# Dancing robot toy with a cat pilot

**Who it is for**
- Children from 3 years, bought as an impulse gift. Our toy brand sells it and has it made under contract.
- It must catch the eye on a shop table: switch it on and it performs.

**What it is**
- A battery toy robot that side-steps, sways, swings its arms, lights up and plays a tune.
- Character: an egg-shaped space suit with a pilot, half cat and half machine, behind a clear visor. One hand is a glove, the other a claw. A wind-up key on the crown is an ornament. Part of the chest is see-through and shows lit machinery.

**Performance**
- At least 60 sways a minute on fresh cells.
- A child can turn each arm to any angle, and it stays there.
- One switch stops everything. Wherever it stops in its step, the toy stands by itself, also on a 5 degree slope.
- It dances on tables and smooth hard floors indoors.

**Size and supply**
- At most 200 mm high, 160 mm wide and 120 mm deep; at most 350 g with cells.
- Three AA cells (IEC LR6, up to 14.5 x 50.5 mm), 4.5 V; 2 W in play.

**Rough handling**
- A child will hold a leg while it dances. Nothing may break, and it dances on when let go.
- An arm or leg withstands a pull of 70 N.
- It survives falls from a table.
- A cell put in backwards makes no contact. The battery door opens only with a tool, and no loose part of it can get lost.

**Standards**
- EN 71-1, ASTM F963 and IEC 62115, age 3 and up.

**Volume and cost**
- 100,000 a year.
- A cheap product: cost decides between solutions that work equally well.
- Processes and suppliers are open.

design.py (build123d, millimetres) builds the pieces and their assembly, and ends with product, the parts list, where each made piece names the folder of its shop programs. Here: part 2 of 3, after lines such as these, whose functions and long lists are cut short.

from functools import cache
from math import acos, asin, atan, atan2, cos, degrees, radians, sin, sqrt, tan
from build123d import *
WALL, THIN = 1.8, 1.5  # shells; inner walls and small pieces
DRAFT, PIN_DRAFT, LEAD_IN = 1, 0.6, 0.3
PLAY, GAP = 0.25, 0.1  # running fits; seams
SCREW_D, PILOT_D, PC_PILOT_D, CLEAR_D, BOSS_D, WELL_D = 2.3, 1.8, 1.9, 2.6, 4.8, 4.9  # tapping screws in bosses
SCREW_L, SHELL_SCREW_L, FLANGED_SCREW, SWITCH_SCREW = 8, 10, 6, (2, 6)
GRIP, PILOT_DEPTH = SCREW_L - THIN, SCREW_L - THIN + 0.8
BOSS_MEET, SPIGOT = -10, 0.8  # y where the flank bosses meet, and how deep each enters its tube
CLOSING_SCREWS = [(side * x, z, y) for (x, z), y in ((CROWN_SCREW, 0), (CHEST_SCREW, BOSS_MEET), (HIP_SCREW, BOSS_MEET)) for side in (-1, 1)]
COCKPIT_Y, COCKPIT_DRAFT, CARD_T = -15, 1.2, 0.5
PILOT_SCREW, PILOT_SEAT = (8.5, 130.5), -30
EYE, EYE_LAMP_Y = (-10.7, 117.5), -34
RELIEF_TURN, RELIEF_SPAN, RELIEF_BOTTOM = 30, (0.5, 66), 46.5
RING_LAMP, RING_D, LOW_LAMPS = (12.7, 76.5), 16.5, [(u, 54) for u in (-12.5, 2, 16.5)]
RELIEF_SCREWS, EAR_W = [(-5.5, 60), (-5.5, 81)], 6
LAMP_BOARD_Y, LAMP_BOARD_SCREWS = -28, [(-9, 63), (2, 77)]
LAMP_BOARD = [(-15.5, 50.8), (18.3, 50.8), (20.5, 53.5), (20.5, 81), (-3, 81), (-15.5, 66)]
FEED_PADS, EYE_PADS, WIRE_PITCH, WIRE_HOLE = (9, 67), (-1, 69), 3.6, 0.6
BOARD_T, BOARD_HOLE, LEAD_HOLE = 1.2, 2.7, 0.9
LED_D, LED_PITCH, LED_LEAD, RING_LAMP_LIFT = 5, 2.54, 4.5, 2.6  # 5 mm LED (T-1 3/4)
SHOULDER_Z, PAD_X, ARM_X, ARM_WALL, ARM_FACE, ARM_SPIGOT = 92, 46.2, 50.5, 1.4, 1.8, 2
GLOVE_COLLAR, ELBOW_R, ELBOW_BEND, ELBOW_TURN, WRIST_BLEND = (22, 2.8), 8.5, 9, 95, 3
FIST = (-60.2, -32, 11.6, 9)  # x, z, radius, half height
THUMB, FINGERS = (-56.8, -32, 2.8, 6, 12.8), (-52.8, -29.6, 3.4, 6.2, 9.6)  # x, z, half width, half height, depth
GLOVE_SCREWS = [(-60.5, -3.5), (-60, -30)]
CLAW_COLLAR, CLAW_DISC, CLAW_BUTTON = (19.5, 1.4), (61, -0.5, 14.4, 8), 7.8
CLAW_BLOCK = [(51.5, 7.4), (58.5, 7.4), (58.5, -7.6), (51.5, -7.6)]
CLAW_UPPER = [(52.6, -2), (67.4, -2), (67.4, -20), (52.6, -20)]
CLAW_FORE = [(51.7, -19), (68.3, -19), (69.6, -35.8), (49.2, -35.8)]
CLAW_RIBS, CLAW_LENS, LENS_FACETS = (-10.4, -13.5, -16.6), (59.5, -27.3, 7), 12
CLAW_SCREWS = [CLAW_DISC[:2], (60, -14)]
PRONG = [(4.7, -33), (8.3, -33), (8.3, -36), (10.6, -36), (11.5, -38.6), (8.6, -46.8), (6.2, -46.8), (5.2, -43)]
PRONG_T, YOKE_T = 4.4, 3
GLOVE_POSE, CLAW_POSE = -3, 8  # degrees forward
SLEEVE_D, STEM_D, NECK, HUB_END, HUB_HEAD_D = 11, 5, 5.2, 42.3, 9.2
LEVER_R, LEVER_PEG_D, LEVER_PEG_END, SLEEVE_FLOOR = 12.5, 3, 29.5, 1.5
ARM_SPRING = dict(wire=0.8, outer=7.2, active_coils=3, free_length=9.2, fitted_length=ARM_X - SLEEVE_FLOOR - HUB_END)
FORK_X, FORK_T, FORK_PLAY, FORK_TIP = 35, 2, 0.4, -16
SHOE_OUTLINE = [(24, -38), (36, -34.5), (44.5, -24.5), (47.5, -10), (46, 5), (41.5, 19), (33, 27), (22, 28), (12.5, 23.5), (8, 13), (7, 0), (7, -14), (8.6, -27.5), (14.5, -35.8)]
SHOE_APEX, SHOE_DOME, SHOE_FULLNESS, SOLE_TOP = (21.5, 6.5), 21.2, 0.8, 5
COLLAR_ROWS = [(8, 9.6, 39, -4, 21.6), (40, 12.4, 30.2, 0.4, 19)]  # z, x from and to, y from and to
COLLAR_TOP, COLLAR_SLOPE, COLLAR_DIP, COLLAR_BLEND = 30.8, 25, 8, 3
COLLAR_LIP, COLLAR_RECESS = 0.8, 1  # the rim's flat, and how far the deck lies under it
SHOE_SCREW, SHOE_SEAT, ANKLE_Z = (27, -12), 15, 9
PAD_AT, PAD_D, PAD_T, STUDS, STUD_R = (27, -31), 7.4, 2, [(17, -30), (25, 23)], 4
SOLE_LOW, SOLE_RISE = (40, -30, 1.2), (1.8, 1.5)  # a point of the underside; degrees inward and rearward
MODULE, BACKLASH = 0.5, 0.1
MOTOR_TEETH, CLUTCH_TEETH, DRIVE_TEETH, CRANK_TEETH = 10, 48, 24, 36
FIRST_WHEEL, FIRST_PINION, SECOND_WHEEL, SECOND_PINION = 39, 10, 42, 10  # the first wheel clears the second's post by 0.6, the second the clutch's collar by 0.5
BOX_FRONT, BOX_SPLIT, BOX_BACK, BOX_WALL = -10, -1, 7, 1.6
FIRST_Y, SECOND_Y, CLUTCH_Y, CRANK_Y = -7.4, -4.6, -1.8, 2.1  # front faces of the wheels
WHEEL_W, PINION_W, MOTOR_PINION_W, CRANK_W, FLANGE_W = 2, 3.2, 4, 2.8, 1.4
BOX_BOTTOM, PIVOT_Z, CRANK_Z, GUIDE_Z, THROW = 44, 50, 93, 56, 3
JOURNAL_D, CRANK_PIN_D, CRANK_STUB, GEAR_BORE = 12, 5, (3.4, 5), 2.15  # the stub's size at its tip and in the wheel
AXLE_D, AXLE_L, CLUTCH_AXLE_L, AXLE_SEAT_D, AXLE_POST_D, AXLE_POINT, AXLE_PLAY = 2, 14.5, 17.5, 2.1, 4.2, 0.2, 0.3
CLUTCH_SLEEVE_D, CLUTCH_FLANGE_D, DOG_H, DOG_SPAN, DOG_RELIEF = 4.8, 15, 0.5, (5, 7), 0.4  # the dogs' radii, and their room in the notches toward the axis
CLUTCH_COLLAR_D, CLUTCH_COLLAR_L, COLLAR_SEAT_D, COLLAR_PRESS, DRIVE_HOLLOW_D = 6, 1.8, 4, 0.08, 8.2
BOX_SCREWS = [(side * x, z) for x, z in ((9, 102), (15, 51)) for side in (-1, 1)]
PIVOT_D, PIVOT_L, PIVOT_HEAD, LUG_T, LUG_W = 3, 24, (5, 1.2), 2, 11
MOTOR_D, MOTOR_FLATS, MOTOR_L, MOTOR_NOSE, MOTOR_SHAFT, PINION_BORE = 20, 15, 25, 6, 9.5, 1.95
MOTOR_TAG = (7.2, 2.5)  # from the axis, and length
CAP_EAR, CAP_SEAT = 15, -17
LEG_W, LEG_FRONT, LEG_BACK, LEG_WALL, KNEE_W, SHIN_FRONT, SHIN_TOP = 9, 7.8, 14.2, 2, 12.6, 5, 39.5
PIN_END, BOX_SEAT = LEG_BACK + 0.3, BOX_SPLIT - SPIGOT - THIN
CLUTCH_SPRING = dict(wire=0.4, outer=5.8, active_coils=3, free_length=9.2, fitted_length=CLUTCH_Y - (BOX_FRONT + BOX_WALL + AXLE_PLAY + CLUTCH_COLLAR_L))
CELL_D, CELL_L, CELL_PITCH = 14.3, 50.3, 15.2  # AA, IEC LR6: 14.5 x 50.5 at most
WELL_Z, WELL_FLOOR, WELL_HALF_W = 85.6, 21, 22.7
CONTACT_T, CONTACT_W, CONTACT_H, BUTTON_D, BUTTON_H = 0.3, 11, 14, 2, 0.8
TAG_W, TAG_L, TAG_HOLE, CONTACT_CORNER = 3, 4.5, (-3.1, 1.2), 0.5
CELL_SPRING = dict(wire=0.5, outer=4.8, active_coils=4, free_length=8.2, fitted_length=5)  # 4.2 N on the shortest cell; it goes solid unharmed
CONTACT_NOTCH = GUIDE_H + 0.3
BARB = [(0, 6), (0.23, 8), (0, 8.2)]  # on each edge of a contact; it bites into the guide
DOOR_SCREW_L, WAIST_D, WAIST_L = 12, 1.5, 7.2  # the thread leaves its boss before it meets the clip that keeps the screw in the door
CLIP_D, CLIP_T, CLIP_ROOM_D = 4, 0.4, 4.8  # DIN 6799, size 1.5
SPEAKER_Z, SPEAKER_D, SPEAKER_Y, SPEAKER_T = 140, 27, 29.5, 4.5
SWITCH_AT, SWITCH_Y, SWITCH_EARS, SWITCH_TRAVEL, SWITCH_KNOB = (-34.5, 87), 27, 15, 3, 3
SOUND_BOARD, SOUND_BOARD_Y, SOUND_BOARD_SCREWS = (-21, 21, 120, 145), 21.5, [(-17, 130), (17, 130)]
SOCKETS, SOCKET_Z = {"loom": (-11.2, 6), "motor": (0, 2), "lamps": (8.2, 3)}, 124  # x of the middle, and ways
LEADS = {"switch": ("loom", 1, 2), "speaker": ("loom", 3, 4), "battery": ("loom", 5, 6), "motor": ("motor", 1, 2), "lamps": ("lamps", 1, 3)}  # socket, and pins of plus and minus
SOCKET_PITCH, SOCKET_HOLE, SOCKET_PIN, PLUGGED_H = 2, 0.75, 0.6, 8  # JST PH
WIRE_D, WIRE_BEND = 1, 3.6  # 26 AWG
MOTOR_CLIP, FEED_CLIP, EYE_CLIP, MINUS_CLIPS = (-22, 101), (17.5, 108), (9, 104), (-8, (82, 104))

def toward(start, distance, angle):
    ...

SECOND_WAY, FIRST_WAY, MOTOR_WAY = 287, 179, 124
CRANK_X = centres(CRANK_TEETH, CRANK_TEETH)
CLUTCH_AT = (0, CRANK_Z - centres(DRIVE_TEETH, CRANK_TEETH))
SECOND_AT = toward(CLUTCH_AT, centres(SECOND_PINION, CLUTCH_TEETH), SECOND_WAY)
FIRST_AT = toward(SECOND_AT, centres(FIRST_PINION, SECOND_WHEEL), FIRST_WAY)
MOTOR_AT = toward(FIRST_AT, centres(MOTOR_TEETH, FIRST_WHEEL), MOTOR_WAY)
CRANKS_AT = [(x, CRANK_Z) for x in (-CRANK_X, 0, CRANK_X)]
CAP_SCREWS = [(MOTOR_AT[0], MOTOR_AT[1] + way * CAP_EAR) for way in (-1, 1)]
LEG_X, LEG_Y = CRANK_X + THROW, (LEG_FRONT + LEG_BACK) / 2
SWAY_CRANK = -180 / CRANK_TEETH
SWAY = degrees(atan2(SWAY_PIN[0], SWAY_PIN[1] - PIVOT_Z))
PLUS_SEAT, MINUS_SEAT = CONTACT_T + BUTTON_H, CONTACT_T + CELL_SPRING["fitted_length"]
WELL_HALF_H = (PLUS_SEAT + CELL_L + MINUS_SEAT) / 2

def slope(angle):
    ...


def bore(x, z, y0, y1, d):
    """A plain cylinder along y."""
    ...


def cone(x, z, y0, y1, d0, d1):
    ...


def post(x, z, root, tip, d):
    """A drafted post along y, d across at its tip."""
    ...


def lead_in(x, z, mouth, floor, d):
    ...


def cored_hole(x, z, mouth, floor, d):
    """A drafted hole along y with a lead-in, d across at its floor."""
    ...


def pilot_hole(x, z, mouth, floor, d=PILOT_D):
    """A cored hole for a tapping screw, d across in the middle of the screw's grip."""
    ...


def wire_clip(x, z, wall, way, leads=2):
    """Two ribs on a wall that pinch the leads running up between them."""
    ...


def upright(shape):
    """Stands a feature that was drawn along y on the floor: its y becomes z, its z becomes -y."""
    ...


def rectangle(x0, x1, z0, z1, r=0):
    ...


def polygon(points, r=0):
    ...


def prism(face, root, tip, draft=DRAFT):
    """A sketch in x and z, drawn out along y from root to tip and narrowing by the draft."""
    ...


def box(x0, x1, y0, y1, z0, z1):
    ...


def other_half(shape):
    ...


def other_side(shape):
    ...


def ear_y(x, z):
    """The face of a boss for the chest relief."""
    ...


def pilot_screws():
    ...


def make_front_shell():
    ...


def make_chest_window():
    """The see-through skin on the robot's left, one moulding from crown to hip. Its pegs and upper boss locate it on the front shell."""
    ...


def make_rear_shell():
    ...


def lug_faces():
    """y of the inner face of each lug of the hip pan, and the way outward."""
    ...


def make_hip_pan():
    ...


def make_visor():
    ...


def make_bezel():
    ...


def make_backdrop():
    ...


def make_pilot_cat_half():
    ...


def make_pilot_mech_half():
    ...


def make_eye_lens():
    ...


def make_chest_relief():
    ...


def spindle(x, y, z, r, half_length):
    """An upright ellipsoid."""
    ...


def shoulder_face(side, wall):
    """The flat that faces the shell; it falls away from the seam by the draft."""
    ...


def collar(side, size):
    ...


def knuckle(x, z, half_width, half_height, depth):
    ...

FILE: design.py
@cache
def glove_form(wall):
    """The front half of the glove arm: upper arm, cuff, forearm and fist."""
    corner = Axis((-ARM_X - ARM_FACE, 0, -ELBOW_BEND), (0, -1, 0))
    r = ELBOW_R - wall
    with BuildPart() as form:
        with BuildSketch(Plane.YZ.offset(corner.position.X)) as upper:
            Circle(r)
        revolve(upper.sketch, corner, ELBOW_TURN)
        extrude(upper.sketch, 2.5)
        if not wall:
            add(collar(-1, GLOVE_COLLAR))
        split(bisect_by=shoulder_face(-1, wall * ARM_FACE / ARM_WALL))
        with BuildSketch(Plane.XY) as profile:
            with BuildLine():
                Polyline((0, -21), (0, 0), (r, 0))
                Spline((r, 0), (7.7 - wall, -1.2 + wall / 3), (5.7 - wall, -1.9 + wall / 2), tangents=[(0, -1), (-1, -0.3)])
                Line((5.7 - wall, -1.9 + wall / 2), (5.7 - wall, -3.6 - wall / 2))
                Spline((5.7 - wall, -3.6 - wall / 2), (8.1 - wall, -6.8 - wall / 3), (9 - wall, -13), (9.3 - wall, -21), tangents=[(1, -0.7), (0.03, -1)])
                Line((9.3 - wall, -21), (0, -21))
            make_face()
        forearm = upright(Solid.revolve(profile.sketch.face(), 360, Axis.Y)).rotate(Axis.Z, 90)
        add(forearm.translate((corner.position.X - ELBOW_BEND, 0, -ELBOW_BEND)).rotate(corner, ELBOW_TURN - 90))
        add(spindle(FIST[0], 0, FIST[1], FIST[2] - wall, FIST[3] - wall))
        if not wall:
            fillet(form.edges(Select.NEW), WRIST_BLEND)
        add(box(-80, -40, 0, 20, -50, 20), mode=Mode.SUBTRACT)
        if not wall:
            add(knuckle(*FINGERS))
    return form.part


def slab(points, depth, edge):
    """A drafted block on the seam of an arm, with rounded edges."""
    with BuildPart() as block:
        add(prism(polygon(points), 0, -depth, 1.5))
        fillet(block.faces().sort_by(Axis.Y)[0].edges().filter_by(lambda e: abs((e % 0).Z) > 0.9), edge)
    return block.part


@cache
def claw_form():
    """The front half of the claw arm: shoulder block, disc, ribbed upper arm and forearm."""
    x, z, d, depth = CLAW_DISC
    (x0, _), (x1, _) = CLAW_UPPER[:2]
    with BuildPart() as form:
        add(post(x, z, 0, -depth, d))
        fillet(form.edges().filter_by(GeomType.CIRCLE).sort_by(Axis.Y)[0], 0.8)
        add(post(x, z, 1 - depth, -depth - 0.8, CLAW_BUTTON))
        add(box(x - 5, x + 5, -depth - 1, -depth - 0.1, z - 0.6, z + 0.6), mode=Mode.SUBTRACT)
        add(claw_block())
        add(slab(CLAW_UPPER, 6.6, 3.5))
        for rib in CLAW_RIBS:
            with BuildPart():
                add(slab([(x0 - 0.9, rib + 1), (x1 + 0.9, rib + 1), (x1 + 0.9, rib - 1), (x0 - 0.9, rib - 1)], 7.5, 4.2))
        add(collar(1, CLAW_COLLAR))
        split(bisect_by=shoulder_face(1, 0))
        add(slab(CLAW_FORE, 8, 4.5))
        add(box(40, 80, 0, 20, -50, 20), mode=Mode.SUBTRACT)
    return form.part


def claw_block():
    """The eight-sided shoulder block, with a groove round it."""
    (x0, top), (x1, _), (_, bottom), _ = CLAW_BLOCK
    with BuildPart() as block:
        for start, end, inset in ((x0, 53.6, 0), (x0, x1 - 1, 0.5), (54.4, x1, 0)):
            with BuildSketch(Plane.YZ.offset(start)) as section:
                Polygon((0, top - inset), (-4, top - inset - 0.1), (inset - 7, top - 3.2), (inset - 7, bottom + 3.2), (-4, bottom + inset + 0.1), (0, bottom + inset), align=None)
            extrude(section.sketch, end - start, dir=(1, 0, 0))
    return block.part


@cache
def claw_room():
    with BuildPart() as room:
        add(prism(polygon([(ARM_X + ARM_FACE, 5.4), (64, 4.4), (66, 1), (66, -5.6), (ARM_X + ARM_FACE, -5.6)]), 0, -4.8, PIN_DRAFT))
        add(prism(rectangle(54, 66, -22, -4), 0, -4.8, PIN_DRAFT))
        add(slab([(53.2, -20.5), (66.9, -20.5), (68, -34.3), (50.9, -34.3)], 6.5, 3.2))
    return room.part


def neck_seat(side):
    """The square hole, set on its corner, that holds an arm hub's neck."""
    face = Face.make_rect(NECK + 2 * GAP, NECK + 2 * GAP, Plane.YZ.offset(side * (ARM_X - 1))).rotate(Axis.X, 45)
    return Solid.extrude(face, (side * (ARM_FACE + 2), 0, 0))


def arm_half(outside, room, side, screws, front):
    """A hollow half of an arm. The front one has bosses, the back one wells with a seat for each boss."""
    with BuildPart() as half:
        add(outside)
        with BuildPart(mode=Mode.SUBTRACT):
            add(room)
            add([post(x, z, -15, 0, BOSS_D if front else WELL_D + 2.6) for x, z in screws], mode=Mode.SUBTRACT)
        add(neck_seat(side), mode=Mode.SUBTRACT)
        for x, z in screws:
            if front:
                add(bore(x, z, 0, ARM_SPIGOT, BOSS_D))
                add(pilot_hole(x, z, ARM_SPIGOT, ARM_SPIGOT - PILOT_DEPTH), mode=Mode.SUBTRACT)
            else:
                add([bore(x, z, 1, -ARM_SPIGOT, BOSS_D + PLAY), bore(x, z, 0, -5, CLEAR_D), post(x, z, -15, -ARM_SPIGOT - ARM_WALL, WELL_D)], mode=Mode.SUBTRACT)
    return half.part


def make_glove_front():
    return arm_half(glove_form(0) + knuckle(*THUMB), glove_form(ARM_WALL), -1, GLOVE_SCREWS, True)


def make_glove_back():
    with BuildPart() as half:
        add(other_half(arm_half(glove_form(0), glove_form(ARM_WALL), -1, GLOVE_SCREWS, False)))
    return half.part


def prong_notches():
    x = CLAW_LENS[0]
    return [box(*sorted((x + side * (PRONG[0][0] - GAP), x + side * (PRONG[1][0] + GAP))), -PRONG_T / 2 - GAP, PRONG_T / 2 + GAP, -37, -33) for side in (-1, 1)]


def make_claw_front():
    x, z, d = CLAW_LENS
    with BuildPart() as half:
        add(arm_half(claw_form(), claw_room(), 1, CLAW_SCREWS, True))
        add([bore(x, z, -3, -10, d + 0.2), *prong_notches()], mode=Mode.SUBTRACT)
    return half.part


def make_claw_back():
    with BuildPart() as half:
        add(other_half(arm_half(claw_form(), claw_room(), 1, CLAW_SCREWS, False)))
        add(post(*CLAW_LENS[:2], 7, -1, 3.4))
        add(prong_notches(), mode=Mode.SUBTRACT)
    return half.part


def make_claw_prongs():
    """Both prongs and the forearm's round lens, on one yoke."""
    x, z, d = CLAW_LENS
    with BuildPart() as prongs:
        for side in (-1, 1):
            add(prism(polygon([(x + side * u, v) for u, v in PRONG]), PRONG_T / 2, -PRONG_T / 2, 0))
        chamfer([e for e in prongs.edges() if e.center().Z < -37 and abs((e % 0).Y) < 0.1], 0.7)
        add(prism(polygon([(x - 8, -34.1), (x + 8, -34.1), (x + 8, -32), (x + 3.6, z + 4), (x - 3.6, z + 4), (x - 8, -32)]), YOKE_T / 2, -YOKE_T / 2, 0))
        add(post(x, z, 0, -7.7, d - 0.1))
        # The lens is cut like a star
        with BuildPart():
            with BuildSketch(Plane((x, -7.7, z), z_dir=(0, -1, 0))):
                RegularPolygon(d / 2 - 0.5, LENS_FACETS)
            with BuildSketch(Plane((x, -8.1, z), z_dir=(0, -1, 0))):
                RegularPolygon(0.8, LENS_FACETS)
            loft()
        add(post(x, z, YOKE_T, -6.3, 3.5), mode=Mode.SUBTRACT)
    return prongs.part


def make_arm_hub():
    """Drawn along z, outward from the middle of the egg."""
    neck, head = ARM_X + 0.2, ARM_X + ARM_FACE + 0.05
    with BuildPart() as hub:
        add(upright(post(0, 0, neck, HUB_END, STEM_D - 0.2)))
        chamfer(hub.edges().sort_by(Axis.Z)[0], LEAD_IN)
        with BuildSketch(Plane.XY.offset(neck)):
            Rectangle(NECK, NECK, rotation=45)
        extrude(amount=ARM_FACE)
        add(upright(bore(0, 0, head, head + THIN, HUB_HEAD_D)))
        add(upright(pilot_hole(0, 0, HUB_END, head + 0.4)), mode=Mode.SUBTRACT)
    return hub.part


def make_arm_lever():
    """Drawn along z, outward from the middle of the egg, with its peg toward -y."""
    face = PAD_X - 0.3
    with BuildPart() as lever:
        with BuildSketch(Plane.XY.offset(face - 2)):
            Circle(7.3)
        extrude(amount=2)
        with BuildSketch(Plane.XY.offset(face - 3)):
            with Locations((0, -LEVER_R / 2 - 3.5)):
                SlotCenterToCenter(LEVER_R - 7, 4.6, rotation=90)
        extrude(amount=2)
        add(upright(post(0, 0, face - 0.5, ARM_X, SLEEVE_D - 0.1)))
        add(upright(post(0, LEVER_R, face - 2, LEVER_PEG_END, LEVER_PEG_D - 0.15)))
        chamfer(lever.edges().sort_by(Axis.Z)[0], 0.4)
        add([upright(post(0, 0, face - 4, ARM_X - SLEEVE_FLOOR, 7.8)), upright(bore(0, 0, face, ARM_X + 1, STEM_D + PLAY))], mode=Mode.SUBTRACT)
    return lever.part


def coil(spring):
    with BuildPart() as tube:
        with BuildSketch():
            Circle(spring["outer"] / 2)
            Circle(spring["outer"] / 2 - spring["wire"], mode=Mode.SUBTRACT)
        extrude(amount=spring["fitted_length"])
    return tube.part


def make_arm_spring():
    return coil(ARM_SPRING)


# ---------------------------------------------------------------- legs and shoes


def make_leg():
    """A channel with an eye for the crank pin at the origin, wider round the guide post's slot and deeper below the gearbox."""
    slot, foot, half, hole = GUIDE_Z - CRANK_Z, ANKLE_Z - CRANK_Z, LEG_W / 2, (CRANK_PIN_D + PLAY) / 2
    reach = THROW + hole + 0.5
    knee = [(half - 1, slot - reach - 7), (KNEE_W / 2, slot - reach), (KNEE_W / 2, slot + reach), (half - 1, slot + reach + 18)]
    with BuildPart() as leg:
        add([prism(face, LEG_BACK, SHIN_FRONT, PIN_DRAFT) for face in (rectangle(-half, half, foot, 0), polygon(knee + [(-x, z) for x, z in knee[::-1]]))])
        add(prism(rectangle(-KNEE_W, KNEE_W, SHIN_TOP - CRANK_Z, 1), LEG_FRONT, SHIN_FRONT - 1, -DRAFT), mode=Mode.SUBTRACT)
        add(post(0, 0, LEG_BACK, LEG_FRONT, LEG_W + 0.6))
        add(cored_hole(0, 0, LEG_FRONT, LEG_BACK + 0.5, 2 * hole), mode=Mode.SUBTRACT)
        add(prism(rectangle(-hole - 0.07, hole + 0.07, slot - reach, slot + reach, hole - 0.1), LEG_FRONT, LEG_BACK + 0.5, PIN_DRAFT), mode=Mode.SUBTRACT)
        add(prism(rectangle(LEG_WALL - half, half - LEG_WALL, foot - 1, slot), LEG_FRONT, SHIN_FRONT - 1, -DRAFT), mode=Mode.SUBTRACT)
        for z0, z1 in ((slot + reach + LEG_WALL, -half - 0.3), (foot + PILOT_DEPTH + THIN, slot - reach - LEG_WALL)):
            add(prism(rectangle(LEG_WALL - half, half - LEG_WALL, z0, z1), LEG_FRONT, LEG_BACK - LEG_WALL), mode=Mode.SUBTRACT)
        add(upright(pilot_hole(0, -LEG_Y, foot - 0.1, foot + PILOT_DEPTH)), mode=Mode.SUBTRACT)
    return leg.part


def shin_outline(grow):
    """The left leg's section, as upright() takes it."""
    return rectangle(LEG_X - LEG_W / 2 - grow, LEG_X + LEG_W / 2 + grow, -LEG_BACK - grow, grow - SHIN_FRONT, grow)


def shoe_outline(z, inset=0, size=1):
    """The left shoe's outline at a height, shrunk toward its apex and set in from there."""
    apex, points = Vector(SHOE_APEX), [Vector(p) for p in SHOE_OUTLINE]
    inward = [(after - before).normalized().rotate(Axis.Z, 90) for before, after in zip(points[-1:] + points, points[1:] + points[:1])]
    points = [apex + (p + way * inset - apex) * size + Vector(0, 0, z) for p, way in zip(points, inward)]
    return Wire(Edge.make_spline(points, periodic=True, parameters=list(range(len(points) + 1))))


def collar_top(wall):
    return Plane((LEG_X, LEG_Y, COLLAR_TOP - wall), z_dir=(-slope(COLLAR_SLOPE), -slope(COLLAR_DIP), 1))


@cache
def shoe_form(wall):
    """The left shoe: a dome over the sole, and a collar cut off aslant."""
    with BuildPart() as form:
        angles = [4 + 8.2 * k for k in range(11)]
        rise = [(sin(radians(t)) - sin(radians(angles[0]))) / (1 - sin(radians(angles[0]))) for t in angles]
        loft([Face(shoe_outline(SOLE_TOP + (SHOE_DOME - wall) * h, wall, (cos(radians(t)) / cos(radians(angles[0]))) ** SHOE_FULLNESS)) for t, h in zip(angles, rise)])
        with BuildPart():
            loft([Face(Wire.make_ellipse((x1 - x0) / 2 - wall, (y1 - y0) / 2 - wall, Plane(((x0 + x1) / 2, (y0 + y1) / 2, z)))) for z, x0, x1, y0, y1 in COLLAR_ROWS], ruled=True)
            split(bisect_by=collar_top(1.1 * wall + COLLAR_RECESS if wall else 0), keep=Keep.BOTTOM)
            if not wall:
                fillet(faces().sort_by(Axis.Z)[-1].edges(), 0.9)
        if not wall:
            fillet([e for e in form.faces().sort_by(SortBy.AREA)[-1].edges() if min((e @ 0).Z, (e @ 1).Z) > SOLE_TOP + 1], COLLAR_BLEND)
    return form.part


def make_left_shoe():
    x, y = SHOE_SCREW
    with BuildPart() as shoe:
        add(shoe_form(0))
        lip = shoe.faces().filter_by(GeomType.PLANE).sort_by(Axis.Z)[-1].outer_wire().offset_2d(-COLLAR_LIP)
        deck = Face(Wire(Edge.make_spline([lip @ (k / 16) for k in range(16)], periodic=True)))
        add(Solid.extrude(deck.translate((0, 0, -COLLAR_RECESS)), (0, 0, 2 * COLLAR_RECESS)), mode=Mode.SUBTRACT)
        with BuildPart(mode=Mode.SUBTRACT):
            add(shoe_form(THIN))
            add(upright(post(x, -y, 30, SHOE_SEAT, BOSS_D - 0.1)), mode=Mode.SUBTRACT)
        add(upright(pilot_hole(x, -y, SHOE_SEAT, SHOE_SEAT + PILOT_DEPTH)), mode=Mode.SUBTRACT)
        add(upright(prism(shin_outline(PLAY), 25, 40, 0)), mode=Mode.SUBTRACT)
    return shoe.part


def make_right_shoe():
    with BuildPart() as shoe:
        add(other_side(make_left_shoe()))
    return shoe.part


def underside(lift=0):
    x, y, z = SOLE_LOW
    return Plane((x, y, z + lift), z_dir=(slope(SOLE_RISE[0]), -slope(SOLE_RISE[1]), 1))


def make_left_sole():
    x, y = SHOE_SCREW
    with BuildPart() as tray:
        loft([Face(shoe_outline(0, 0.3)), Face(shoe_outline(SOLE_TOP))], ruled=True)
        split(bisect_by=underside())
        chamfer(tray.faces().sort_by(Axis.Z)[0].edges(), 0.5)
        extrude(Face(shoe_outline(SOLE_TOP - 0.5, THIN + PLAY)), 1.7, dir=(0, 0, 1))
        add([spindle(*at, STUD_R, STUD_R, STUD_R).split(underside(0.5), Keep.BOTTOM) for at in STUDS])
        with BuildPart(mode=Mode.SUBTRACT):
            loft([Face(shoe_outline(0, THIN + 1.45)), Face(shoe_outline(SOLE_TOP + 2, THIN + 1.3))], ruled=True)
            split(bisect_by=underside(WALL))
        add(upright(cone(STUDS[1][0], -STUDS[1][1], WALL, SOLE_TOP + 0.2, 2, 4.4)), mode=Mode.SUBTRACT)
        # The post under the shoe's boss, and the socket for the leg
        with BuildPart():
            add([upright(post(x, -y, 0, SHOE_SEAT, WELL_D + 2.6)), upright(prism(shin_outline(WALL), 0, ANKLE_Z + 7, PIN_DRAFT))])
            split(bisect_by=underside(WALL / 2))
        add(upright(prism(shin_outline(0.12), ANKLE_Z, ANKLE_Z + 8, -PIN_DRAFT)), mode=Mode.SUBTRACT)
        add(upright(prism(shin_outline(0.12), 0, ANKLE_Z - THIN, PIN_DRAFT)), mode=Mode.SUBTRACT)
        add([upright(post(x, -y, 0, SHOE_SEAT - THIN, WELL_D)), *(upright(bore(u, -v, 0, SHOE_SEAT + 0.5, CLEAR_D)) for u, v in (SHOE_SCREW, (LEG_X, LEG_Y)))], mode=Mode.SUBTRACT)
        add(upright(bore(PAD_AT[0], -PAD_AT[1], 0, PAD_T, PAD_D + PLAY)), mode=Mode.SUBTRACT)
    return tray.part


def make_right_sole():
    with BuildPart() as tray:
        add(other_side(make_left_sole()))
    return tray.part


def make_grip_pad():
    with BuildPart() as pad:
        with BuildSketch():
            Circle(PAD_D / 2)
        extrude(amount=PAD_T)
    return pad.part


# ---------------------------------------------------------------- gearbox


@cache
def teeth(count):
    """An involute spur gear of 20 degrees, with a tooth on +x."""
    pitch = MODULE * count / 2
    base, tip, root = pitch * cos(radians(20)), pitch + MODULE, pitch - 1.25 * MODULE

    def half(r):
        pressure = acos(min(base / r, 1))
        return 90 / count + degrees(slope(20) - radians(20) - tan(pressure) + pressure - BACKLASH / 4 / pitch)

    flank = [max(base, root), pitch, tip]
    edges = []
    for k in range(count):
        at = lambda r, way, step=0: toward((0, 0), r, 360 * (k + step) / count + way * half(r))
        for way in (-1, 1):
            edges.append(Edge.make_three_point_arc(*(at(r, way) for r in flank)))
            if base > root:
                edges.append(Edge.make_line(at(root, way), at(base, way)))
        edges += [Edge.make_line(at(tip, -1), at(tip, 1)), Edge.make_line(at(root, 1), at(root, -1, 1))]
    return Face(Wire(edges))


def toothed(count, start, end):
    return Solid.extrude(teeth(count), (0, 0, end - start)).translate((0, 0, start))


def make_motor_pinion():
    with BuildPart() as pinion:
        add(toothed(MOTOR_TEETH, 0, MOTOR_PINION_W))
        add([upright(cut(0, 0, 0, MOTOR_PINION_W, PINION_BORE)) for cut in (bore, lead_in)], mode=Mode.SUBTRACT)
    return pinion.part


def wheel_and_pinion(wheel, pinion):
    with BuildPart() as gear:
        add([toothed(wheel, 0, WHEEL_W), toothed(pinion, WHEEL_W, WHEEL_W + PINION_W)])
        Hole(GEAR_BORE / 2)
        add(upright(lead_in(0, 0, 0, WHEEL_W, GEAR_BORE)), mode=Mode.SUBTRACT)
    return gear.part


def make_first_gear():
    return wheel_and_pinion(FIRST_WHEEL, FIRST_PINION)


def make_compound_gear():
    return wheel_and_pinion(SECOND_WHEEL, SECOND_PINION)


def dogs(count, z, span, grow=0):
    """The clutch's ridges between two radii, with flanks of 45 degrees."""
    crest, foot = 0.3 + grow, 0.7 + DOG_H + grow
    ridge = Face(Wire.make_polygon([(span[0], y, z + h) for y, h in ((-foot, -0.4), (foot, -0.4), (crest, DOG_H), (-crest, DOG_H))]))
    return [Solid.extrude(ridge, (span[1] - span[0], 0, 0)).rotate(Axis.Z, 360 * k / count) for k in range(count)]


def make_clutch_wheel():
    with BuildPart() as wheel:
        add([toothed(CLUTCH_TEETH, 0, WHEEL_W), *dogs(3, WHEEL_W, DOG_SPAN)])
        Hole((CLUTCH_SLEEVE_D + 0.2) / 2)
        add(upright(lead_in(0, 0, WHEEL_W, 0, CLUTCH_SLEEVE_D + 0.2)), mode=Mode.SUBTRACT)
    return wheel.part


def make_clutch_pinion():
    """Sleeve, notched flange and the pinion that drives the cranks; z = 0 is the clutch wheel's front face."""
    seat, top = -CLUTCH_SPRING["fitted_length"], BOX_BACK - BOX_WALL - 0.3 - CLUTCH_Y
    with BuildPart() as pinion:
        with BuildSketch(Plane.XY.offset(WHEEL_W)):
            Circle(CLUTCH_FLANGE_D / 2)
        extrude(amount=FLANGE_W)
        add(dogs(6, WHEEL_W, (DOG_SPAN[0] - DOG_RELIEF, CLUTCH_FLANGE_D), 0.05), mode=Mode.SUBTRACT)
        add(toothed(DRIVE_TEETH, WHEEL_W + FLANGE_W, top))
        with BuildPart(mode=Mode.SUBTRACT):
            add(upright(post(0, 0, top, WHEEL_W + FLANGE_W + 0.4, DRIVE_HOLLOW_D)))
            add(upright(post(0, 0, WHEEL_W, top, AXLE_POST_D + 0.2)), mode=Mode.SUBTRACT)
        add([upright(post(0, 0, WHEEL_W, seat, CLUTCH_SLEEVE_D - 0.12)), upright(bore(0, 0, seat - CLUTCH_COLLAR_L, seat, COLLAR_SEAT_D))])
        chamfer(pinion.edges().sort_by(Axis.Z)[0], LEAD_IN)
        add([upright(post(0, 0, end, WHEEL_W + FLANGE_W, AXLE_D + 0.1)) for end in (seat - CLUTCH_COLLAR_L, top)], mode=Mode.SUBTRACT)
    return pinion.part


def make_clutch_collar():
    """The spring's seat. It is pressed on up to the sleeve's shoulder, flush with its end, and that sets the clutch."""
    with BuildPart() as ring:
        with BuildSketch():
            Circle(CLUTCH_COLLAR_D / 2)
            Circle((COLLAR_SEAT_D - COLLAR_PRESS) / 2, mode=Mode.SUBTRACT)
        extrude(amount=CLUTCH_COLLAR_L)
    return ring.part


def make_clutch_spring():
    return coil(CLUTCH_SPRING)


def make_crank_gear():
    """Wheel, journal and crank pin, and a stub that runs in the gearbox's front wall; z = 0 is the wheel's front face."""
    face, end, tip = LEG_FRONT - 0.3 - CRANK_Y, PIN_END - CRANK_Y, BOX_FRONT + BOX_WALL + PLAY - CRANK_Y
    with BuildPart() as crank:
        add([toothed(CRANK_TEETH, 0, CRANK_W), upright(bore(0, 0, CRANK_W, face, JOURNAL_D)), upright(post(THROW, 0, face - 0.5, end, CRANK_PIN_D - 0.1))])
        with BuildPart(mode=Mode.SUBTRACT):
            add(upright(post(0, 0, 0, face - 2, JOURNAL_D - 3)))
            add(upright(post(0, 0, face, 0, CRANK_STUB[1])), mode=Mode.SUBTRACT)
        add([upright(post(0, 0, 0, tip, CRANK_STUB[0])), upright(cone(0, 0, 0, -1.2, CRANK_STUB[1], CRANK_STUB[0]))])
        ends = crank.edges().sort_by(Axis.Z)
        chamfer([ends[0], ends[-1]], LEAD_IN)
        add(upright(pilot_hole(THROW, 0, end, end - FLANGED_SCREW - 0.7)), mode=Mode.SUBTRACT)
    return crank.part


def gearbox_outline(inset=0):
    r = MODULE * (CRANK_TEETH + 2) / 2 + 0.8 + BOX_WALL
    side = [(LEG_X + 4.5, BOX_BOTTOM), (LEG_X + 5.5, 75), (CRANK_X + r, CRANK_Z - 8), (CRANK_X + r, CRANK_Z + r + 1.5)]
    face = polygon(side + [(-x, z) for x, z in side[::-1]], 5)
    return Face(face.outer_wire().offset_2d(-inset)) if inset else face

def gearbox_tray(outside):
    """Half of the gearbox, open at the split."""
    inside = outside + (BOX_WALL if outside < BOX_SPLIT else -BOX_WALL)
    with BuildPart() as tray:
        add(prism(gearbox_outline(), BOX_SPLIT, outside))
        add(prism(gearbox_outline(THIN), BOX_SPLIT, inside), mode=Mode.SUBTRACT)
        add(post(0, PIVOT_Z, inside, BOX_SPLIT, PIVOT_D + 3.2))
        add([post(0, PIVOT_Z, BOX_SPLIT, outside, PIVOT_D + 0.2), lead_in(0, PIVOT_Z, outside, BOX_SPLIT, PIVOT_D + 0.2)], mode=Mode.SUBTRACT)
    return tray.part


def motor_outline(grow=0):
    with BuildSketch() as outline:
        Circle(MOTOR_D / 2 + grow)
        Rectangle(MOTOR_FLATS + 2 * grow, 2 * MOTOR_D, mode=Mode.INTERSECT)
    return outline.sketch.face()


def axle_start(length=AXLE_L):
    return (BOX_FRONT + BOX_BACK - length) / 2


def make_gearbox_front():
    inside, seat = BOX_FRONT + BOX_WALL, (LEVER_PEG_D + FORK_PLAY) / 2
    posts = [(*FIRST_AT, FIRST_Y), (*SECOND_AT, SECOND_Y)]
    with BuildPart() as half:
        add(gearbox_tray(BOX_FRONT))
        add([post(x, z, inside - 0.2, y - PLAY, AXLE_POST_D) for x, z, y in posts])
        add([cored_hole(x, z, y - PLAY, axle_start() - AXLE_PLAY, AXLE_SEAT_D) for x, z, y in posts], mode=Mode.SUBTRACT)
        add(post(*CLUTCH_AT, inside - 0.2, BOX_FRONT - 1.6, 4.6))
        add(cored_hole(*CLUTCH_AT, inside, axle_start(CLUTCH_AXLE_L) - AXLE_PLAY, AXLE_SEAT_D), mode=Mode.SUBTRACT)
        add([post(x, z, inside - 0.2, inside + 2.6, CRANK_STUB[0] + 3.2) for x, z in CRANKS_AT])
        add([cored_hole(x, z, inside + 2.6, inside, CRANK_STUB[0] + PLAY) for x, z in CRANKS_AT], mode=Mode.SUBTRACT)
        # Wells for the gearbox's screws
        for x, z in BOX_SCREWS:
            add(post(x, z, inside - 0.2, BOX_SPLIT, WELL_D + 2.5))
            add([post(x, z, BOX_FRONT - 1, BOX_SEAT, WELL_D), bore(x, z, BOX_FRONT, BOX_SPLIT, CLEAR_D), bore(x, z, BOX_SPLIT, BOX_SPLIT - SPIGOT, BOSS_D + PLAY)], mode=Mode.SUBTRACT)
        # The motor's seat and the bosses of its cap
        add(prism(Pos(*MOTOR_AT) * motor_outline(1.6), BOX_FRONT + 0.2, BOX_FRONT - 2.5, 0))
        add([post(x, z, BOX_FRONT + 0.2, CAP_SEAT, BOSS_D) for x, z in CAP_SCREWS])
        add([prism(Pos(*MOTOR_AT) * motor_outline(2 * GAP), BOX_FRONT, BOX_FRONT - 3, 0), bore(*MOTOR_AT, BOX_FRONT, inside, MOTOR_NOSE + PLAY)], mode=Mode.SUBTRACT)
        add([pilot_hole(x, z, CAP_SEAT, CAP_SEAT + PILOT_DEPTH) for x, z in CAP_SCREWS], mode=Mode.SUBTRACT)
        add(wire_clip(*MOTOR_CLIP, BOX_FRONT, -1))
        # The forks that swing the arms
        for side in (-1, 1):
            x0, x1 = sorted((side * (FORK_X - FORK_T / 2), side * (FORK_X + FORK_T / 2)))
            add(prism(rectangle(*sorted((side * (CRANK_X + 11), side * FORK_X)), SHOULDER_Z - 1, SHOULDER_Z + 1), BOX_SPLIT, BOX_FRONT + 0.5, PIN_DRAFT))
            add(prism(rectangle(x0 - 0.1, x1 + 0.1, SHOULDER_Z - seat - 3, SHOULDER_Z + seat + 3), BOX_SPLIT, FORK_TIP, PIN_DRAFT))
            add(prism(rectangle(x0 - 1, x1 + 1, SHOULDER_Z - seat, SHOULDER_Z + seat), BOX_FRONT, FORK_TIP - 1, -PIN_DRAFT), mode=Mode.SUBTRACT)
            add(prism(rectangle(x0 - 1, x1 + 1, SHOULDER_Z - seat, SHOULDER_Z + seat), FORK_TIP + 1.5, FORK_TIP - 1, -30), mode=Mode.SUBTRACT)
    return half.part


def make_gearbox_back():
    inside = BOX_BACK - BOX_WALL
    posts = [(*at, y + WHEEL_W + PINION_W + PLAY) for at, y in ((FIRST_AT, FIRST_Y), (SECOND_AT, SECOND_Y))]
    with BuildPart() as half:
        add(gearbox_tray(BOX_BACK))
        add([post(x, z, inside + 0.2, y, AXLE_POST_D + 0.4) for x, z, y in posts])
        add([cored_hole(x, z, y, axle_start() + AXLE_L + AXLE_PLAY, AXLE_SEAT_D) for x, z, y in posts], mode=Mode.SUBTRACT)
        add(post(*CLUTCH_AT, inside + 0.2, BOX_BACK + 1.6, 4.6))
        add(cored_hole(*CLUTCH_AT, inside, axle_start(CLUTCH_AXLE_L) + CLUTCH_AXLE_L + AXLE_PLAY, AXLE_SEAT_D), mode=Mode.SUBTRACT)
        add([cut(x, z, inside, BOX_BACK + 1, JOURNAL_D + PLAY) for x, z in CRANKS_AT for cut in (bore, lead_in)], mode=Mode.SUBTRACT)
        add([post(x, z, inside + 0.2, BOX_SPLIT - SPIGOT, BOSS_D) for x, z in BOX_SCREWS])
        add([prism(rectangle(x - 2, x + 2, z, z + 3.6), inside + 0.2, BOX_SPLIT, PIN_DRAFT) for x, z in BOX_SCREWS if z > CRANK_Z])
        add([pilot_hole(x, z, BOX_SPLIT - SPIGOT, inside + 0.3) for x, z in BOX_SCREWS], mode=Mode.SUBTRACT)
        # The legs' guide posts
        for side in (-1, 1):
            add([bore(side * LEG_X, GUIDE_Z, inside + 0.2, LEG_FRONT - 0.3, 7.4), post(side * LEG_X, GUIDE_Z, BOX_BACK, PIN_END, CRANK_PIN_D - 0.1)])
            add(pilot_hole(side * LEG_X, GUIDE_Z, PIN_END, PIN_END - FLANGED_SCREW - 1.6), mode=Mode.SUBTRACT)
    return half.part


def make_motor_cap():
    """A cup over the motor's tail, drawn about the motor's axis."""
    end = BOX_FRONT - MOTOR_L - GAP
    with BuildPart() as cap:
        add(prism(motor_outline(1.65), CAP_SEAT, end - 1.4, PIN_DRAFT))
        add(prism(rectangle(-3, 3, -CAP_EAR - 3, CAP_EAR + 3, 2.8), CAP_SEAT, CAP_SEAT - THIN, 0))
        add(prism(motor_outline(0.3), CAP_SEAT, end, PIN_DRAFT), mode=Mode.SUBTRACT)
        add([bore(0, way * CAP_EAR, CAP_SEAT, CAP_SEAT - THIN, CLEAR_D) for way in (-1, 1)], mode=Mode.SUBTRACT)
        add([bore(0, 0, end, end - 2, 10.3), prism(rectangle(-1.6, 1.6, -8.6, 8.6, 0.5), end, end - 2, 0)], mode=Mode.SUBTRACT)
    return cap.part


def axle(length):
    with BuildPart() as wire:
        Cylinder(AXLE_D / 2, length, align=(Align.CENTER, Align.CENTER, Align.MIN))
        chamfer(wire.edges().filter_by(GeomType.CIRCLE), AXLE_POINT)
    return wire.part


def make_axle():
    return axle(AXLE_L)


def make_clutch_axle():
    return axle(CLUTCH_AXLE_L)


def make_pivot_pin():
    """z = 0 is the underside of the head."""
    with BuildPart() as pin:
        Cylinder(PIVOT_D / 2, PIVOT_L, align=(Align.CENTER, Align.CENTER, Align.MAX))
        Cylinder(PIVOT_HEAD[0] / 2, PIVOT_HEAD[1], align=(Align.CENTER, Align.CENTER, Align.MIN))
        ends = pin.edges().filter_by(GeomType.CIRCLE).sort_by(Axis.Z)
        chamfer([ends[0], ends[-1]], LEAD_IN)
    return pin.part


# ---------------------------------------------------------------- electrics


def contact(buttons, tag):
    """A rigid plate with a button for each cell: the pip bears on it, or a spring sits round it. It lies flat; y runs from the well's floor toward the door."""
    half = max(buttons) + CONTACT_W / 2
    with BuildPart() as plate:
        with BuildSketch():
            add(rectangle(-half, half, 0, CONTACT_H, CONTACT_CORNER))
            add([polygon([(side * (half + u), v) for u, v in BARB]) for side in (-1, 1)])
            if tag:
                add(rectangle(-TAG_W / 2, TAG_W / 2, -TAG_L, 1, CONTACT_CORNER))
                with Locations((0, TAG_HOLE[0])):
                    Circle(TAG_HOLE[1] / 2, mode=Mode.SUBTRACT)
            else:  # a notch for the guides between two cells
                add(rectangle(CONTACT_W - half, half - CONTACT_W, -1, CONTACT_NOTCH, CONTACT_CORNER), mode=Mode.SUBTRACT)
        extrude(amount=CONTACT_T)
        for z, mode in ((CONTACT_T, Mode.ADD), (0, Mode.SUBTRACT)):
            with Locations(*((x, CELL_D / 2, z) for x in buttons)):
                Cone(BUTTON_D / 2 + BUTTON_H, BUTTON_D / 2, BUTTON_H, align=(Align.CENTER, Align.CENTER, Align.MIN), mode=mode)
    return plate.part


def make_end_contact():
    return contact([0], True)


def make_bridge_contact():
    return contact([-CELL_PITCH / 2, CELL_PITCH / 2], False)


def make_cell_spring():
    return coil(CELL_SPRING)


def pair(at, pitch):
    return [(at[0] + way * pitch / 2, at[1]) for way in (-1, 1)]


def pin_row(x, ways):
    """x of a socket's pins, from pin 1 on."""
    return [x + (k - (ways - 1) / 2) * SOCKET_PITCH for k in range(ways)]


def bare_board(outline, screws, *pads):
    """pads: the places of holes, and their size."""
    with BuildPart() as board:
        with BuildSketch():
            add(outline)
            for places, d in pads:
                with Locations(*places):
                    Circle(d / 2, mode=Mode.SUBTRACT)
            with Locations(*screws):
                Circle(BOARD_HOLE / 2, mode=Mode.SUBTRACT)
        extrude(amount=BOARD_T)
    return board.part


def make_sound_board():
    return bare_board(rectangle(*SOUND_BOARD), SOUND_BOARD_SCREWS, ([(x, SOCKET_Z) for socket in SOCKETS.values() for x in pin_row(*socket)], SOCKET_HOLE))


def make_lamp_board():
    wires = [hole for at in (FEED_PADS, EYE_PADS) for hole in pair(at, WIRE_PITCH)]
    leads = [hole for at in (RING_LAMP, *LOW_LAMPS) for hole in pair(at, LED_PITCH)]
    return bare_board(polygon(LAMP_BOARD), LAMP_BOARD_SCREWS, (wires, WIRE_HOLE), (leads, LEAD_HOLE))


# ---------------------------------------------------------------- bought parts


def make_led():
    with BuildPart() as led:
        with BuildSketch(Plane.XZ):
            with BuildLine():
                Polyline((0, 8.6), (0, 0), (2.9, 0), (2.9, 1), (LED_D / 2, 1), (LED_D / 2, 6.1))
                RadiusArc((LED_D / 2, 6.1), (0, 8.6), -LED_D / 2)
            make_face()
        revolve(axis=Axis.Z)
        with Locations(*pair((0, 0), LED_PITCH)):
            Cylinder(0.35, LED_LEAD, align=(Align.CENTER, Align.CENTER, Align.MAX))
    return led.part


def ph_socket(name):
    """A JST PH top-entry header with its keyway; z = 0 is the board."""
    pins = pin_row(0, SOCKETS[name][1])
    first, last = pins[0], pins[-1]
    with BuildPart() as socket:
        add(box(first - 1.95, last + 1.95, -2.8, 1.7, 0, 6))
        add([box(first - 1.45, last + 1.45, -2.3, 1.2, 1.2, 6), box(first + 0.5, last - 0.5, 1, 1.7, 1.2, 6)], mode=Mode.SUBTRACT)
        add([upright(bore(x, 0, -3, 5, SOCKET_PIN)) for x in pins])
    return socket.part


def ph_plug(name):
    """A JST PHR plug, as it sits in its header; its contacts grip the pins."""
    pins = pin_row(0, SOCKETS[name][1])
    first, last = pins[0], pins[-1]
    with BuildPart() as plug:
        add([box(first - 1.4, last + 1.4, -2.25, 1.15, 1.2, PLUGGED_H), box(first + 0.6, last - 0.6, 1, 1.6, 2, PLUGGED_H), box(first - 1.9, last + 1.9, -2.8, 1.7, PLUGGED_H - 1, PLUGGED_H)])
        add([upright(bore(x, 0, 1, 5.4, SOCKET_PIN - 0.03)) for x in pins], mode=Mode.SUBTRACT)
    return plug.part


def make_socket():
    return ph_socket("motor")


def make_plug():
    return ph_plug("motor")


def make_lamp_socket():
    return ph_socket("lamps")


def make_lamp_plug():
    """Its middle way carries no lead."""
    return ph_plug("lamps")


def make_loom_socket():
    return ph_socket("loom")


def make_loom_plug():
    return ph_plug("loom")


def make_motor_case():
    """The can of a 130 motor, with its nose on z = 0 and two solder tags at the tail."""
    with BuildPart() as case:
        extrude(motor_outline(), -MOTOR_L)
        add([upright(bore(0, 0, 0, BOX_WALL, MOTOR_NOSE)), upright(bore(0, 0, -MOTOR_L - 2, -MOTOR_L, 10))])
        add([box(-1, 1, way * MOTOR_TAG[0] - 0.15, way * MOTOR_TAG[0] + 0.15, -MOTOR_L - MOTOR_TAG[1], -MOTOR_L) for way in (-1, 1)])
        add(upright(bore(0, 0, -MOTOR_L, BOX_WALL, AXLE_D + 0.06)), mode=Mode.SUBTRACT)
    return case.part


def make_motor_rotor():
    with BuildPart() as rotor:
        add(upright(bore(0, 0, 0.1 - MOTOR_L, MOTOR_SHAFT, AXLE_D)))
    return rotor.part


def make_speaker():
    """z = 0 is the rim that faces the sound holes."""
    r = SPEAKER_D / 2
    with BuildPart() as speaker:
        with BuildSketch(Plane.XZ):
            Polygon((0, 0.6), (r - 2, 0.6), (r - 2, 0), (r, 0), (r, 2), (r - 2, 2.6), (7, 2.6), (7, SPEAKER_T), (0, SPEAKER_T), align=None)
        revolve(axis=Axis.Z)
        add([box(x - 1, x + 1, 8, 10.5, 2.5, 3) for x in (-2, 2)])
    return speaker.part


def make_switch_body():
    """An SS12F15 slide switch; z = 0 is its mounting face, and it slides along y."""
    with BuildPart() as body:
        add([box(-2.8, 2.8, -5, 5, -5, 0), box(-2.8, 2.8, -9.7, 9.7, -0.5, 0)])
        add([box(-0.5, 0.5, y - 0.2, y + 0.2, -8, -5) for y in (-3, 0, 3)])
        half = (SWITCH_KNOB + SWITCH_TRAVEL) / 2
        add([box(-1.55, 1.55, -half, half, -2.55, 0), *(upright(bore(0, way * SWITCH_EARS / 2, -1, 1, SWITCH_SCREW[0] + 0.2)) for way in (-1, 1))], mode=Mode.SUBTRACT)
    return body.part


def make_switch_slider():
    with BuildPart() as slider:
        with Locations((0, 0, -2.5)):
            Box(SWITCH_KNOB, SWITCH_KNOB, 12, align=(Align.CENTER, Align.CENTER, Align.MIN))
    return slider.part


def make_cell():
    with BuildPart() as cell:
        Cylinder(CELL_D / 2, CELL_L - 1.2, align=(Align.CENTER, Align.CENTER, Align.MIN))
        chamfer(cell.edges().filter_by(GeomType.CIRCLE), 0.4)
        Cylinder(2.55, CELL_L, align=(Align.CENTER, Align.CENTER, Align.MIN))
    return cell.part


def make_door_clip():
    """An E-clip, open toward -x."""
    with BuildPart() as clip:
        with BuildSketch():
            Circle(CLIP_D / 2)
            Circle(WAIST_D / 2, mode=Mode.SUBTRACT)
            with Locations((-CLIP_D / 2, 0)):
                Rectangle(CLIP_D, 0.85 * WAIST_D, mode=Mode.SUBTRACT)
        extrude(amount=CLIP_T)
    return clip.part


def tapping_screw(length, d=SCREW_D, flange=0, waist=0):
    """A pan head with a cross recess; on a flange if it keeps something on a pin, over a waist and with a blunt tip if it is captive."""
    head, top = 0.95 * d, 0.83 * d + (0.3 if flange else 0)
    pointed = [(0.1 * d, -length), (d / 2, 0.8 * d - length), (d / 2, 0)]
    captive = [(0.35 * d, -length), (d / 2, 0.3 * d - length), (d / 2, -WAIST_L), (waist / 2, -WAIST_L), (waist / 2, 0)]
    with BuildPart() as screw:
        with BuildSketch(Plane.XZ):
            Polygon((0, -length), *(captive if waist else pointed), (head, 0), (head, top - 0.35 * d), (0.63 * d, top), (0, top), align=None)
        revolve(axis=Axis.Z)
        if flange:
            Cylinder(flange / 2, 0.6, align=(Align.CENTER, Align.CENTER, Align.MIN))
        with Locations((0, 0, top)):
            for angle in (0, 90):
                Box(d, 0.5, d - 0.4, rotation=(0, 0, angle), mode=Mode.SUBTRACT)
    return screw.part


def make_screw():
    return tapping_screw(SCREW_L)


def make_shell_screw():
    return tapping_screw(SHELL_SCREW_L)


def make_switch_screw():
    return tapping_screw(SWITCH_SCREW[1], SWITCH_SCREW[0])


def make_door_screw():
    return tapping_screw(DOOR_SCREW_L, waist=WAIST_D)


def make_flanged_screw():
    return tapping_screw(FLANGED_SCREW, flange=7.4)


# ---------------------------------------------------------------- placing


def rearward(x, z, y, angle=0):
    """Lays a piece's z axis toward the back; the angle runs from +x toward +z."""
    return Pos(x, y, z) * Rot(0, -angle, 0) * Rot(-90, 0, 0)


def forward(x, z, y):
    return Pos(x, y, z) * Rot(90, 0, 0)


def meshing(angle, count, way, other):
    """The angle of a gear that stands the given way from one at an angle."""
    return way + 180 + 180 / other - (angle - way) * count / other


SHELL = Pos(0, 0, PIVOT_Z) * Rot(0, SWAY, 0) * Pos(0, 0, -PIVOT_Z)
RELIEF = SHELL * Rot(0, 0, RELIEF_TURN)
CLUTCH_ANGLE = meshing(SWAY_CRANK, CRANK_TEETH, 270, DRIVE_TEETH)
SECOND_ANGLE = meshing(CLUTCH_ANGLE, CLUTCH_TEETH, SECOND_WAY, SECOND_PINION)
FIRST_ANGLE = meshing(SECOND_ANGLE, SECOND_WHEEL, FIRST_WAY, FIRST_PINION)
MOTOR_ANGLE = meshing(FIRST_ANGLE, FIRST_WHEEL, MOTOR_WAY, MOTOR_TEETH)


def shoulder(forward_by):
    return SHELL * Pos(0, 0, SHOULDER_Z) * Rot(-forward_by, 0, 0)


def outward(side):
    return Rot(0, side * 90, 0)


def lever_angle(side):
    """How far a fork lifts its lever's peg."""
    fork = SHELL.inverse() * Pos(side * FORK_X, 0, SHOULDER_Z)
    return degrees(asin((fork.position.Z - SHOULDER_Z) / LEVER_R))


def contact_place(x, end):
    return SHELL * Pos(x, WELL_FLOOR, WELL_Z + end * WELL_HALF_H) * Rot(0, 90 + end * 90, 0)


def cell_place(x, plus):
    return contact_place(x, -plus) * Pos(0, CELL_D / 2, MINUS_SEAT)


def socket_place(name):
    return SHELL * forward(SOCKETS[name][0], SOCKET_Z, SOUND_BOARD_Y)


def spot(place, *point):
    return [round(v, 3) for v in (place * Pos(*point)).position]


def way(place, *direction):
    return [round(v, 6) for v in (place * Pos(*direction)).position - place.position]


def copies(name, *numbers):
    return [f"{name}-{k}" for k in numbers]


def made(name, material, finish, **more):
    return {name: {"folder": name.lower().replace(" ", "_"), "material": material, "finish": finish, **more}}


def bought(names, what, **more):
    return {name: {"bought": what, **more} for name in names}


def put(names, direction, travel=30):
    return {"put": [names] if isinstance(names, str) else names, "from": direction, "travel": travel}


def group(name, first, *steps):
    return {"group": name, "steps": [{"put": [first] if isinstance(first, str) else first}, *steps]}


def hinge(name, on, at, axis=(0, 1, 0), **more):
    return {"name": name, "type": "hinge", "on": on, "moves": name, "at": list(at), "axis": list(axis), **more}


def gear_pair(follows, drive, ratio, *between):
    return {"follows": follows, "drive": drive, "ratio": -ratio, "between": list(between)}


def on_body(*points, place=SHELL):
    return [("body", (place * Pos(*point)).position) for point in points]


def on_gearbox(*points):
    return [("gearbox", Vector(point)) for point in points]


def wire(colour, *runs):
    """A lead along straight runs, with a bend at each corner. Between two bodies it hangs free."""
    corners = [corner for run in runs for corner in run]
    ways = [(b - a).normalized() for (_, a), (_, b) in zip(corners, corners[1:])]
    through = [(*corners[0], ways[0])]
    for (body, at), before, after in zip(corners[1:], ways, ways[1:]):
        cut = WIRE_BEND * slope(before.get_angle(after) / 2)
        through += [(body, at - before * cut, before), (body, at + after * cut, after)]
    through.append((*corners[-1], ways[-1]))
    return {"d": WIRE_D, "finish": f"{colour} plastic", "through": [[body, [round(v, 2) for v in at], [round(v, 3) for v in along]] for body, at, along in through]}


def into_plug(name, pole, y):
    """The last run of a lead, from the depth y. Pole -1 is the plus."""
    socket, plus, minus = LEADS[name]
    x = pin_row(*SOCKETS[socket])[(plus if pole < 0 else minus) - 1]
    return on_body((x, y, SOCKET_Z), (x, SOUND_BOARD_Y - PLUGGED_H, SOCKET_Z))


def from_lamp_board(pads, pole, length):
    u, z = pads[0] + pole * WIRE_PITCH / 2, pads[1]
    return on_body((u, LAMP_BOARD_Y + BOARD_T, z), (u, LAMP_BOARD_Y + BOARD_T + length, z), place=RELIEF)


def harness():
    (x, z), top, bottom = SWITCH_AT, WELL_Z + WELL_HALF_H - CONTACT_T / 2, WELL_Z - WELL_HALF_H + CONTACT_T
    pins, tag, gap = SWITCH_Y - 8, WELL_FLOOR + TAG_HOLE[0], (BOX_FRONT + COCKPIT_Y + THIN) / 2
    minus, tail = MINUS_CLIPS[0], BOX_FRONT - MOTOR_L - MOTOR_TAG[1] + 0.2
    yield wire("red", on_body((x, pins, z), (x, 10.5, z), (x + 3.5, 10.5, 119)), into_plug("switch", -1, 8.5))
    yield wire("red", on_body((x, pins, z + 3), (x, 12.3, z + 3), (x + 3.5, 12.3, 114)), into_plug("switch", 1, 8.5))
    yield wire("red", on_body((-CELL_PITCH, WELL_FLOOR - TAG_L, top), (-CELL_PITCH, 8.5, top)), into_plug("battery", -1, 8.5))
    yield wire("black", on_body((CELL_PITCH, tag, bottom), (CELL_PITCH, tag + 0.4, 66), (minus, tag + 0.4, 74), (minus, tag + 0.4, 110), (minus - 1, 8.5, 115)), into_plug("battery", 1, 8.5))
    for pole, colour in ((-1, "red"), (1, "black")):
        apart = pole * (WIRE_D / 2 - 0.02)
        clip, side = MOTOR_CLIP[0] - apart, MOTOR_AT[1] - pole * MOTOR_TAG[0]
        start = [(MOTOR_AT[0], tail, side + 0.15), (MOTOR_AT[0], tail, 88.5), (clip, -30, 88.5)] if pole < 0 else [(MOTOR_AT[0] - 1, tail, side), (clip, tail, side), (clip, tail, 88.5)]
        yield wire(colour, on_gearbox(*start, (clip, gap, 88.5), (clip, gap, 110)), on_body((-22 - pole, -5, 134 + pole), (-5 + pole, -3, 134 + pole)), into_plug("motor", pole, 4))
        feed, eye, lead = FEED_CLIP[0] + apart, EYE_CLIP[0] + apart, EYE[0] + pole * LED_PITCH / 2
        loop = [(feed, gap, 120), (20 + pole, -8, 147), (20 + pole, 3 - pole, 147), (20 + pole, 3 - pole, SOCKET_Z - 6)]  # to plug in with the shells apart
        yield wire(colour, from_lamp_board(FEED_PADS, pole, 6.5), on_body((feed, gap, 90), *loop), into_plug("lamps", pole, 3 - pole))
        yield wire(colour, from_lamp_board(EYE_PADS, pole, 7), on_body((eye, gap, 90), (eye, gap, 111 + pole), (lead, -6 - pole, EYE[1]), (lead, EYE_LAMP_Y + LED_LEAD, EYE[1])))
        yield wire("yellow", on_body((2 * pole, SPEAKER_Y - 3, SPEAKER_Z + 9.3), (2 * pole, 8.5, SPEAKER_Z + 9.3)), into_plug("speaker", pole, 8.5))


GLOVE, CLAW = shoulder(GLOVE_POSE), shoulder(CLAW_POSE)
ARMS = ((-1, GLOVE), (1, CLAW))
SWITCH = SHELL * rearward(*SWITCH_AT, SWITCH_Y)
FLAT = Rot(90, 0, 0)

if __name__ == "__main__":
    screw, shell_screw, switch_screw, flanged = make_screw(), make_shell_screw(), make_switch_screw(), make_flanged_screw()
    crank, pin, leg, led, cell, cell_spring = make_crank_gear(), make_axle(), make_leg(), make_led(), make_cell(), make_cell_spring()
    hub, lever, arm_spring, pad = make_arm_hub(), make_arm_lever(), make_arm_spring(), make_grip_pad()
    end_contact, bridge_contact = make_end_contact(), make_bridge_contact()
    clutch = rearward(*CLUTCH_AT, CLUTCH_Y, CLUTCH_ANGLE)
    assembly = Compound(children=[
        make_gearbox_front(),  # Gearbox front-1
        make_gearbox_back(),  # Gearbox back-1
        *[forward(x, z, BOX_SEAT) * screw for x, z in BOX_SCREWS],  # Gearbox screw
        *[rearward(*at, axle_start()) * pin for at in (FIRST_AT, SECOND_AT)],  # Axle
        rearward(*CLUTCH_AT, axle_start(CLUTCH_AXLE_L)) * make_clutch_axle(),  # Clutch axle-1
        rearward(*MOTOR_AT, BOX_FRONT) * make_motor_case(),  # Motor case-1
        rearward(*MOTOR_AT, BOX_FRONT) * make_motor_rotor(),  # Motor rotor-1
        rearward(*MOTOR_AT, FIRST_Y - 0.6, MOTOR_ANGLE) * make_motor_pinion(),  # Motor pinion-1
        Pos(MOTOR_AT[0], 0, MOTOR_AT[1]) * make_motor_cap(),  # Motor cap-1
        *[forward(x, z, CAP_SEAT - THIN) * screw for x, z in CAP_SCREWS],  # Cap screw
        rearward(*FIRST_AT, FIRST_Y, FIRST_ANGLE) * make_first_gear(),  # First gear-1
        rearward(*SECOND_AT, SECOND_Y, SECOND_ANGLE) * make_compound_gear(),  # Compound gear-1
        clutch * make_clutch_wheel(),  # Clutch wheel-1
        clutch * make_clutch_pinion(),  # Clutch pinion-1
        clutch * Pos(0, 0, -CLUTCH_SPRING["fitted_length"]) * make_clutch_spring(),  # Clutch spring-1
        clutch * Pos(0, 0, -CLUTCH_SPRING["fitted_length"] - CLUTCH_COLLAR_L) * make_clutch_collar(),  # Clutch collar-1
        *[rearward(*at, CRANK_Y, angle) * crank for at, angle in zip(CRANKS_AT, (180, SWAY_CRANK, 0))],  # Crank gear
        *[Pos(side * LEG_X, 0, CRANK_Z) * leg for side in (-1, 1)],  # Leg
        *[rearward(side * LEG_X, z, PIN_END) * flanged for z in (CRANK_Z, GUIDE_Z) for side in (-1, 1)],  # Leg screw
        make_right_shoe(),  # Right shoe-1
        make_left_shoe(),  # Left shoe-1
        make_right_sole(),  # Right sole-1
        make_left_sole(),  # Left sole-1
        *[Pos(side * PAD_AT[0], PAD_AT[1], 0) * pad for side in (-1, 1)],  # Grip pad
        *[Pos(side * x, y, z - THIN) * Rot(180, 0, 0) * screw for x, y, z in ((*SHOE_SCREW, SHOE_SEAT), (LEG_X, LEG_Y, ANKLE_Z)) for side in (-1, 1)],  # Sole screw
        SHELL * make_hip_pan(),  # Hip pan-1
        SHELL * rearward(0, PIVOT_Z, lug_faces()[1][0] + LUG_T + 0.2) * make_pivot_pin(),  # Pivot pin-1
        SHELL * make_front_shell(),  # Front shell-1
        SHELL * make_rear_shell(),  # Rear shell-1
        SHELL * make_chest_window(),  # Chest window-1
        *[SHELL * rearward(x, z, y + SPIGOT + THIN) * shell_screw for x, z, y in CLOSING_SCREWS],  # Shell screw
        SHELL * make_bezel(),  # Bezel-1
        SHELL * make_visor(),  # Visor-1
        SHELL * forward(0, 0, COCKPIT_Y) * make_backdrop(),  # Backdrop-1
        SHELL * make_pilot_cat_half(),  # Pilot cat half-1
        SHELL * make_pilot_mech_half(),  # Pilot mech half-1
        SHELL * make_eye_lens(),  # Eye lens-1
        *[SHELL * rearward(x, z, PILOT_SEAT + THIN) * screw for x, z in pilot_screws()],  # Pilot screw
        SHELL * forward(*EYE, EYE_LAMP_Y) * led,  # Eye lamp-1
        RELIEF * make_chest_relief(),  # Chest relief-1
        *[SHELL * rearward(x, z, ear_y(x, z) + THIN) * screw for x, z in RELIEF_SCREWS],  # Relief screw
        RELIEF * forward(0, 0, LAMP_BOARD_Y + BOARD_T) * make_lamp_board(),  # Lamp board-1
        *[RELIEF * forward(*at, LAMP_BOARD_Y - (RING_LAMP_LIFT if at == RING_LAMP else 0)) * led for at in (RING_LAMP, *LOW_LAMPS)],  # Chest lamp
